Hi, we need a disc-type gear shaper cutter for gearbox shops that make helical gears where a hob can't get in. The gears are normal module 2.5, 15° pressure angle and 9° helix, with teeth 2.25 modules deep. They're right-hand externals of 30 to 130 teeth and left-hand internals from 80 teeth up. Some internals have a closed bottom, so neither the cutter's clamping nor its body may stand out past the cutting edges. I'd expect about 200 cutters a year, made to order. Works cost should stay under €800.

It has to suit the machines they already own. The ram has a left-hand helical guide of 2008.248 mm lead. The spindle has a plain 1 3/4 in (44.45 mm) pilot with no key, and a flat shoulder 85 mm across. A central screw pulls up with 30 kN on a 72 mm washer. Washer and screw head together are 10 mm high. There's room for 28 mm from shoulder to cutting edge. They rough soft gear steel at up to 40 m/min under flood oil. Thrust peaks at 3,000 N, and on a bad stroke one tooth can take it all. Tool rooms take off about 0.3 mm per sharpening and want at least 40 sharpenings, with the gears still coming out right. Accuracy is DIN 1829 class A, and the setter needs somewhere to check run-out.

We're a normal cutting-tool works: spark erosion, cylindrical, surface and profile grinding, milling, our own vacuum furnace, lathes and gear cutting. Outside we can call on forgers, coaters, brazing and carbide people, and stockists for ordinary and powder tool steels.

The designer's answer:

## What the guide and the gears already settle

Right-hand external gears and left-hand internal gears both need a left-hand cutter. Its tooth count follows from the guide: 2008.248 × sin 9° / (π × 2.5) = 40 teeth. Any other count would need another guide. The pitch diameter is 2.5 × 40 / cos 9° = 101.25 mm.

The load cases are:

- **Thrust:** 3,000 N along the helix, on one tooth at worst. The axial part is 2,963 N.
- **Torque:** 3,000 × sin 9° × 50.6 mm = 24 N·m, carried by friction because the spindle has no key.
- **Life:** 40 sharpenings × 0.3 mm = 12 mm of tooth length. I allow 15 mm.

## Main choices

| Question | Chosen | Alternative | Why the alternative loses |
|---|---|---|---|
| Body | One solid piece | Toothed ring joined to a plain steel body | Adds a joint between bore and teeth, where errors are counted in microns |
| Front faces | One tilted plane per tooth | One shallow cone across all teeth | Quicker to sharpen, but the side edges get wedges of 79° and 97° instead of 88° each |
| Side relief | 2° | 3° | The roots at the back drop to 43.0 mm radius, into the foot of the hub |
| Height | 28 mm, all the room there is | 25 mm | Hides the screw head through only 5 mm of sharpening, not 8 mm, and leaves the teeth too short for full thrust in the last 3 mm |
| Web under the washer | 10 mm | 6 mm, at the same height | Hides the screw head through 12 mm of sharpening, but cuts the bore's straight length from 8.4 to 4.4 mm and the neck between counterbore and hub from 6.4 to 3.8 mm, neither of them proved yet |

## Teeth that stay correct as they get shorter

Every slice behind the edge must be thinner and lower, or the tooth rubs. It must also still be a correct gear tooth after sharpening. I therefore treat the cutter as a stack of gears with falling profile shift.

The guide moves each tooth along 9°. One flank follows 11° and the other 7°, which gives 2° of relief on each side. The tip cone must match: tan 2° / tan 15° = 0.130, or 7.4°. The root cone has the same slope, so tooth depth stays at 7.0 mm. The gear needs 2.25 × 2.5 = 5.6 mm, which leaves 1.4 mm at the root.

The new edge is 109 mm across the tips, with a shift of +0.3 module. The shift passes zero after about 6 mm of sharpening and reaches about −0.3 module at 12 mm, so the life is spread around a standard tooth. The tip land starts at 1.6 mm and widens as the tooth is shortened.

Below the base circle the flanks become straight feet that lean 1.5° into the tooth. The grinding wheel runs out over them and the work's tips pass clear for most of the life. Root corners have a 1.25 mm radius, against quench cracks.

## Equal edges on a 9° helix

Each front face stands square to the helix and falls 5° toward the axis. Neighbouring faces are about 1.2 mm apart in height. The riser between them lies in the middle of a tooth gap, with a 1.25 mm radius for wheel run-out.

A tilted face puts the edge at different heights along the tooth. The flanks are therefore calculated from the edge itself, so that the edge swept along the guide traces a true 15° involute.

## Holding by friction, with the screw out of the way

The mounting face is a ring from 46 to 85 mm across. At a friction of 0.1 it holds 30,000 × 0.1 × 0.0328 m = 98 N·m, four times the cutting torque. Pressure is 30,000 N / 4,009 mm² = 7.5 MPa.

An 80 mm counterbore, 18 mm deep from the foremost edges, takes the washer and screw head. A corner groove lets the wheel finish the clamping face and leaves it flat to 72.8 mm, enough for the 72 mm washer. The thinnest wall between counterbore and tooth roots is about 5.2 mm.

The hub is 86 mm across and lifts the mounting face 5 mm above the teeth. The roots at the back are at 44.5 mm radius against the hub's 43 mm, so a hob can run out over it. The hub's rim is ground true to the bore and is the band for the setter's gauge.

## The last sharpening sets the strength

A short tooth is the weak one. After 12 mm its root section is about 3.1 mm wide and 10 mm long, with the pitch circle 5.5 mm and the tip 7.8 mm above it. With all the thrust at the pitch circle of one tooth, the stress is 6 × 2,963 × 5.5 / (3.1 × 10²) = about 315 MPa; at the tip it is about 450 MPa. After 15 mm the section is about 3.0 mm wide and 7 mm long, with the pitch circle 5.7 mm and the tip 7.6 mm above it. The stress is then 6 × 2,963 × 5.7 / (3.0 × 7²) = about 690 MPa, or 920 MPa at the tip. Hardened M2 breaks in bending at about 3,500 MPa. Doubled for the notch at the root, 920 MPa becomes 1,840 MPa, so a single bad stroke is safe. Fatigue under ordinary strokes, where about three teeth share the thrust, must still be worked out before release. In a cutter 25 mm high, only about 4 mm of section would be left after 15 mm, at about 1,800 MPa.

A 45° chamfer removes the brittle corner at the back. The tip cone still runs 19.3 mm, so 15 mm can be ground away with a whole tip edge left.

## Steel and process at 200 a year

| Piece | Material | Process | What it asks of the shape |
|---|---|---|---|
| Cutter | High-speed steel M2, about 64 HRC, uncoated | Turn, hob and mill soft; vacuum harden; grind | Hub below the root cone, rounded inside corners, run-out for the grinding wheels |

M2 should suit 40 m/min in soft steel under oil. Carbide risks chipping at every stroke's impact and is dearer to grind. Powder steel costs more than this duty needs. A coating would be ground off the front faces at the first sharpening.

The blank is sawn from bar. Forging would save steel, but its dies have only 200 pieces a year to pay for them.

Hobbing removes most of the gaps. Our hobs reach 2.25 modules and cut no cone, while these gaps are 2.8 modules deep on a cone, so the feet and roots are ball-milled afterwards. The steps are milled soft too.

After hardening, the bore and mounting face are ground and lapped first. The clamping face, gauge band, tips, flanks and front faces are then ground from them, which keeps the teeth true to the bore. The bore tolerance is 0 to +0.005 mm. The mounting face is flat and square to the bore within 0.002 mm.

Only the bar is bought in.

## Putting it on the machine

The cutter has nothing to assemble.

1. Clean the pilot, shoulder, bore and both faces.
2. Slide the cutter on, hub toward the shoulder.
3. Fit the washer and tighten the screw.
4. Check run-out on the hub band.
5. Set the stroke and depth, then cut a trial gear.

## Check against the brief

| Target | Verdict |
|---|---|
| Module 2.5, 15°, 9°, on the 2008.248 mm guide | Met: 40 teeth, left hand |
| Gear teeth 2.25 modules deep | Met: 7.0 mm of tooth for 5.6 mm |
| Pilot, shoulder and washer | Met in diameter: 44.45 mm bore, 85 mm mounting face, 72.8 mm clamping face. The buyer has still to confirm that the pilots are under 10 mm long, or under 6 mm for the thinner web called for below |
| 28 mm from shoulder to edge | Met: 28 mm |
| Torque without a key | Met by calculation: 98 N·m against 24 N·m |
| 3,000 N on one tooth | Met by calculation for a single bad stroke through all 15 mm of sharpening: at most about 690 MPa with the load at the pitch circle, 920 MPa at the tip, 1,840 MPa with the notch, against about 3,500 MPa. Fatigue not shown yet |
| 40 sharpenings | Met for tooth length: 12 mm gives 40; the last 3 mm give 10 more. Correct gears to the 40th aren't shown yet |
| Nothing past the edges | Missed over the full life: the screw head is hidden for the first 28 − 10 − 10 = 8 mm, about 26 sharpenings; after that, keep the cutter for open gears. Before release the web must become 6 mm thick, which hides the head for 28 − 6 − 10 = 12 mm, all 40 sharpenings, once the thinner neck is shown to bear 3,000 N, the shorter bore to centre the cutter, and the machines' pilots to be under 6 mm long, so that the washer presses on the web and not on the pilot. The model still has the 10 mm web |
| Correct gears throughout | To be tested; I expect errors of about 2 µm on externals and 7 µm on internals up to 10 mm of sharpening, which is only 33 sharpenings. The errors up to 12 mm must be worked out before release, and the feet reshaped if they trim the work there |
| DIN 1829 class A | To be tested; toleranced to it |
| 40 m/min in soft steel | To be tested |
| Place to check run-out | Met: hub band |
| €800 | Not costed; bar stock, plain M2, hobbing and no coating serve it. My ten hours leave at most €80 an hour, steel and hardening included, so hours and rates must be settled first |

Three more weak spots remain. Near 15 mm of sharpening, the milled feet may trim the work's tips by an estimated 8 µm on externals and 18 µm on small internals, so a nearly spent cutter is not for fine internal work. That stays open: the feet must lean further in, or the buyer agree to stop at 12 mm, if the errors there prove small enough. Grinding dominates the cost: I estimate ten hours a cutter, over three quarters of it in the final grinding. Sharpening also needs a tilted indexing fixture, because each tooth has its own face.

design.py (build123d, millimetres) builds the pieces and their assembly, and ends with product, the parts list, where each made piece names the folder of its shop programs. Its other words: order: each copy with the way it comes from, and how far; teeth: the notes of a comb; stands: false if it is held, hung or bolted down; mounted: what a wall, door or bench holds; part_of: the larger machine; yearly: how many are made in a year; spec: the ratings, loads, sizes and flows of such a product; tolerances: datums, sizes and fits that matter, by piece.

FILE: design.py
from math import atan, cos, degrees, hypot, pi, radians, sin, tan

from build123d import *


# Teeth
MODULE = 2.5  # normal
TEETH = 40
PRESSURE_ANGLE = radians(15)
HELIX = radians(9)  # left hand, lead 2008.248
ADDENDUM = 1.25 * MODULE
TIP_R = 109 / 2  # at the cutting edge
ROOT_R = 95 / 2  # root cone at z = 0
ROOT_FILLET = 1.25
USABLE = 15  # tooth length that sharpening may take
UNDERCUT = radians(1.5)  # the feet lean into the tooth, clear of the grinding wheel and of the work's tips
ROLLS = range(0, 31, 2)  # roll angles of the involute: from the base circle, where a resharpened cutter works, to beyond the tip
SIDES = (1, -1)  # downhill and uphill flank
SIDE_RELIEF = radians(2)
RAKE = radians(5)
TIP_LAND = 1.6  # length of the cutting edge across the tip
STEP_FILLET = 1.25  # wheel run-out at the foot of each sharpening step

# Body: the foremost tip corners lie at z = 0, the mounting face is on top
HEIGHT = 28  # all the room from shoulder to edge, to hide the screw head for longer
BORE_R = 44.45 / 2  # standard 1 3/4 in gear shaper spindle, as on disc cutters to DIN 1825
BORE_CHAMFER = 0.8
WEB = 10
HUB_R = 86 / 2
HUB_HEIGHT = 5
HUB_CHAMFER = 0.5
HUB_FILLET = 1
BACK_FLAT_R = 96.5 / 2
BACK_CHAMFER = radians(45)
RECESS_R = 80 / 2  # houses the spindle's washer and screw
GROOVE_R = 2  # wheel run-out round the clamping face
GROOVE_DEPTH = 0.8

PITCH_R = MODULE * TEETH / cos(HELIX) / 2
PITCH_ANGLE = 2 * pi / TEETH
TRANSVERSE = atan(tan(PRESSURE_ANGLE) / cos(HELIX))  # pressure angle across the axis
BASE_R = PITCH_R * cos(TRANSVERSE)
GUIDE_TWIST = tan(HELIX) / PITCH_R  # turn of the ram for each mm of stroke
SHIFT = TIP_R - ADDENDUM - PITCH_R  # profile shift at the cutting edge
THICKNESS = (pi * MODULE / 2 + 2 * SHIFT * tan(PRESSURE_ANGLE)) / cos(HELIX)
BASE_ANGLE = THICKNESS / 2 / PITCH_R + tan(TRANSVERSE) - TRANSVERSE  # half a tooth on the base circle
TIP_SLOPE = tan(SIDE_RELIEF) / tan(PRESSURE_ANGLE)  # tip relief that keeps the form true after sharpening
RAKE_SLOPE = tan(RAKE) / cos(HELIX)
RISER_Y = ROOT_R * sin(PITCH_ANGLE / 2)  # each step ends in the middle of the next root
BACK_Z = HEIGHT - HUB_HEIGHT
MID_Z = USABLE / 2
FLOOR_Z = HEIGHT - WEB
GROOVE_Z = FLOOR_Z + GROOVE_DEPTH - GROOVE_R
CHAMFER_Z = (BACK_Z - (TIP_R - BACK_FLAT_R) * tan(BACK_CHAMFER)) / (1 - TIP_SLOPE * tan(BACK_CHAMFER))
CHAMFER_R = TIP_R - CHAMFER_Z * TIP_SLOPE


def rake_z(x, y):
    """Face of the first tooth: square to the helix, falling toward the axis, foremost at the uphill tip corner."""
    return (TIP_R - x) * RAKE_SLOPE + (y + TIP_LAND / 2) * tan(HELIX)


def flank(side, roll, z):
    """Point on a flank of the first gap, in the slice at z.
    Along the guide's helix the cutting edge sweeps a true involute; behind it each flank follows a helix of its own."""
    roll = radians(roll)
    r, angle = BASE_R * hypot(1, roll), side * (BASE_ANGLE - roll + atan(roll))
    edge_z = rake_z(r * cos(angle), r * sin(angle)) / (1 + r * GUIDE_TWIST * tan(HELIX))
    angle -= edge_z * GUIDE_TWIST + (z - edge_z) * tan(HELIX + side * SIDE_RELIEF) / PITCH_R
    angle += PITCH_ANGLE if side < 0 else 0  # the uphill flank belongs to the next tooth
    return Vector(cos(angle), sin(angle)) * r


def foot(side, depth, z):
    """Point on the straight foot of a flank, at a depth under the base circle."""
    top = flank(side, 0, z)
    return top - top.normalized().rotate(Axis.Z, side * degrees(UNDERCUT)) * depth


def root_corner(side, z):
    """Where the foot meets the root cone."""
    return foot(side, BASE_R - ROOT_R + z * TIP_SLOPE, z)


def gap_section(z):
    """A slice through one gap: the further from the edge, the wider and deeper."""
    with BuildSketch(Plane.XY.offset(z)) as gap:
        with BuildLine():
            for side in SIDES:
                Line(root_corner(side, z), flank(side, 0, z))
                Spline([flank(side, roll, z) for roll in ROLLS])
            Line([root_corner(side, z) for side in SIDES])
            Line([flank(side, ROLLS[-1], z) for side in SIDES])
        make_face()
        fillet(gap.vertices().sort_by(Axis.X)[:2], ROOT_FILLET)
    return gap.sketch


def make_cutter():
    # One helical, relieved tooth gap
    with BuildPart() as gap:
        loft([gap_section(z) for z in (-0.5, BACK_Z / 2, BACK_Z + 0.5)])

    # One sharpening step
    with BuildPart() as step:
        x, y = RECESS_R - 1, -RISER_Y - 1
        with BuildSketch(Plane.YZ.offset(x)) as notch:
            Polygon((y, rake_z(x, y)), (y, -1), (RISER_Y, -1), (RISER_Y, rake_z(x, RISER_Y)), align=None)
            fillet(notch.vertices().sort_by(Axis.Y)[-1], STEP_FILLET)
        extrude(amount=TIP_R - x + 1, dir=(1, 0, -RAKE_SLOPE))

    with BuildPart() as cutter:
        with BuildSketch(Plane.XZ) as outline:
            # Tip relief cone, back chamfer and hub
            Polygon((BORE_R, 0), (TIP_R, 0), (CHAMFER_R, CHAMFER_Z), (BACK_FLAT_R, BACK_Z),
                    (HUB_R, BACK_Z), (HUB_R, HEIGHT), (BORE_R, HEIGHT), align=None)
            # Counterbore and its corner groove
            Rectangle(RECESS_R, GROOVE_Z, align=Align.MIN, mode=Mode.SUBTRACT)
            Rectangle(RECESS_R - GROOVE_R, FLOOR_Z, align=Align.MIN, mode=Mode.SUBTRACT)
            with Locations((RECESS_R - GROOVE_R, GROOVE_Z)):
                Circle(GROOVE_R, mode=Mode.SUBTRACT)
            chamfer(outline.vertices().group_by(Axis.X)[0], BORE_CHAMFER)
            chamfer(outline.vertices().sort_by_distance((HUB_R, HEIGHT))[0], HUB_CHAMFER)
            fillet(outline.vertices().sort_by_distance((HUB_R, BACK_Z))[0], HUB_FILLET)
        revolve()
        with PolarLocations(0, TEETH):
            add(gap.part, mode=Mode.SUBTRACT)
            add(step.part, mode=Mode.SUBTRACT)
    return cutter.part


if __name__ == "__main__":
    assembly = Compound(children=[
        Location((0, 0, 0)) * make_cutter(),  # Cutter-1
    ])

MOUNTING_FACE = [(BORE_R + HUB_R) / 2, 0, HEIGHT]
CLAMPING_FACE = [(BORE_R + RECESS_R) / 2, 0, FLOOR_Z]
BORE_WALL = [BORE_R, 0, HEIGHT - WEB / 2]
BAND = [HUB_R, 0, HEIGHT - HUB_HEIGHT / 2]
RAKE_FACE = [PITCH_R, 0, rake_z(PITCH_R, 0)]
TIP = [*Vector(TIP_R - MID_Z * TIP_SLOPE, 0, MID_Z).rotate(Axis.Z, -degrees(MID_Z * GUIDE_TWIST))]
FLANKS = [[*flank(side, degrees(tan(TRANSVERSE)), MID_Z) + Vector(0, 0, MID_Z)] for side in SIDES]

# DIN 1829 class A, for all teeth, measured from bore and mounting face
CLASS_A = {"class": "DIN 1829 A", "profile": 0.005, "adjacent_pitch": 0.0035, "total_pitch": 0.014, "run_out": 0.011,
           "edge_height": 0.03, "angle_minutes": {"helix": 2, "side_relief": 2, "tip_relief": 15, "rake": 15, "step": 30}}

product = {
    "name": "Disc-type helical gear shaper cutter",
    "yearly": 200,
    # The machine's ram strokes, twists and turns the cutter; nothing moves within it
    "part_of": "gear shaping machine",
    "stands": False,
    "mounted": ["Cutter-1"],
    # Uncoated; the film of oil that it is packed in has no step
    "pieces": {"Cutter": {"folder": "cutter", "material": "high-speed steel M2", "finish": "bright steel"}},
    "order": [{"put": ["Cutter-1"]}],
    "spec": {
        "size": [2 * TIP_R, 2 * TIP_R, HEIGHT],
        "grams": 800,  # nominal; about 775 as drawn, at 8.15 g/cm3
        "mates": [["Cutter-1", "shaper cutter bore 44.45"]],
        # Estimated roughing thrust along the helix; about three teeth share it, here one takes it all
        "loads": [{"on": "Cutter-1", "newtons": 3000, "way": [0, -sin(HELIX), cos(HELIX)], "at": RAKE_FACE}],
    },
    "tolerances": {"Cutter": {
        "general": "ISO 2768-fH",  # only for faces that neither locate nor cut
        "datums": [MOUNTING_FACE, BORE_WALL],
        "teeth": {**CLASS_A, "thickness": [-0.02, 0]},  # thickness at the cutting edge
        "features": [{"at": BORE_WALL, "size": [0, 0.005], "ra": 0.2},
                     {"at": MOUNTING_FACE, "place": 0.001, "ra": 0.2},  # flat, and square to the bore, within 0.002
                     {"at": CLAMPING_FACE, "place": 0.0015, "ra": 0.8},  # parallel to the mounting face within 0.003
                     {"at": BAND, "position": 0.003, "ra": 0.4},  # the setter clocks the cutter here
                     {"at": TIP, "place": CLASS_A["run_out"] / 2, "ra": 0.2},
                     {"at": RAKE_FACE, "place": CLASS_A["edge_height"] / 2, "ra": 0.2},
                     *[{"at": at, "place": CLASS_A["profile"] / 2, "ra": 0.2} for at in FLANKS]],  # form of each flank
    }},
}
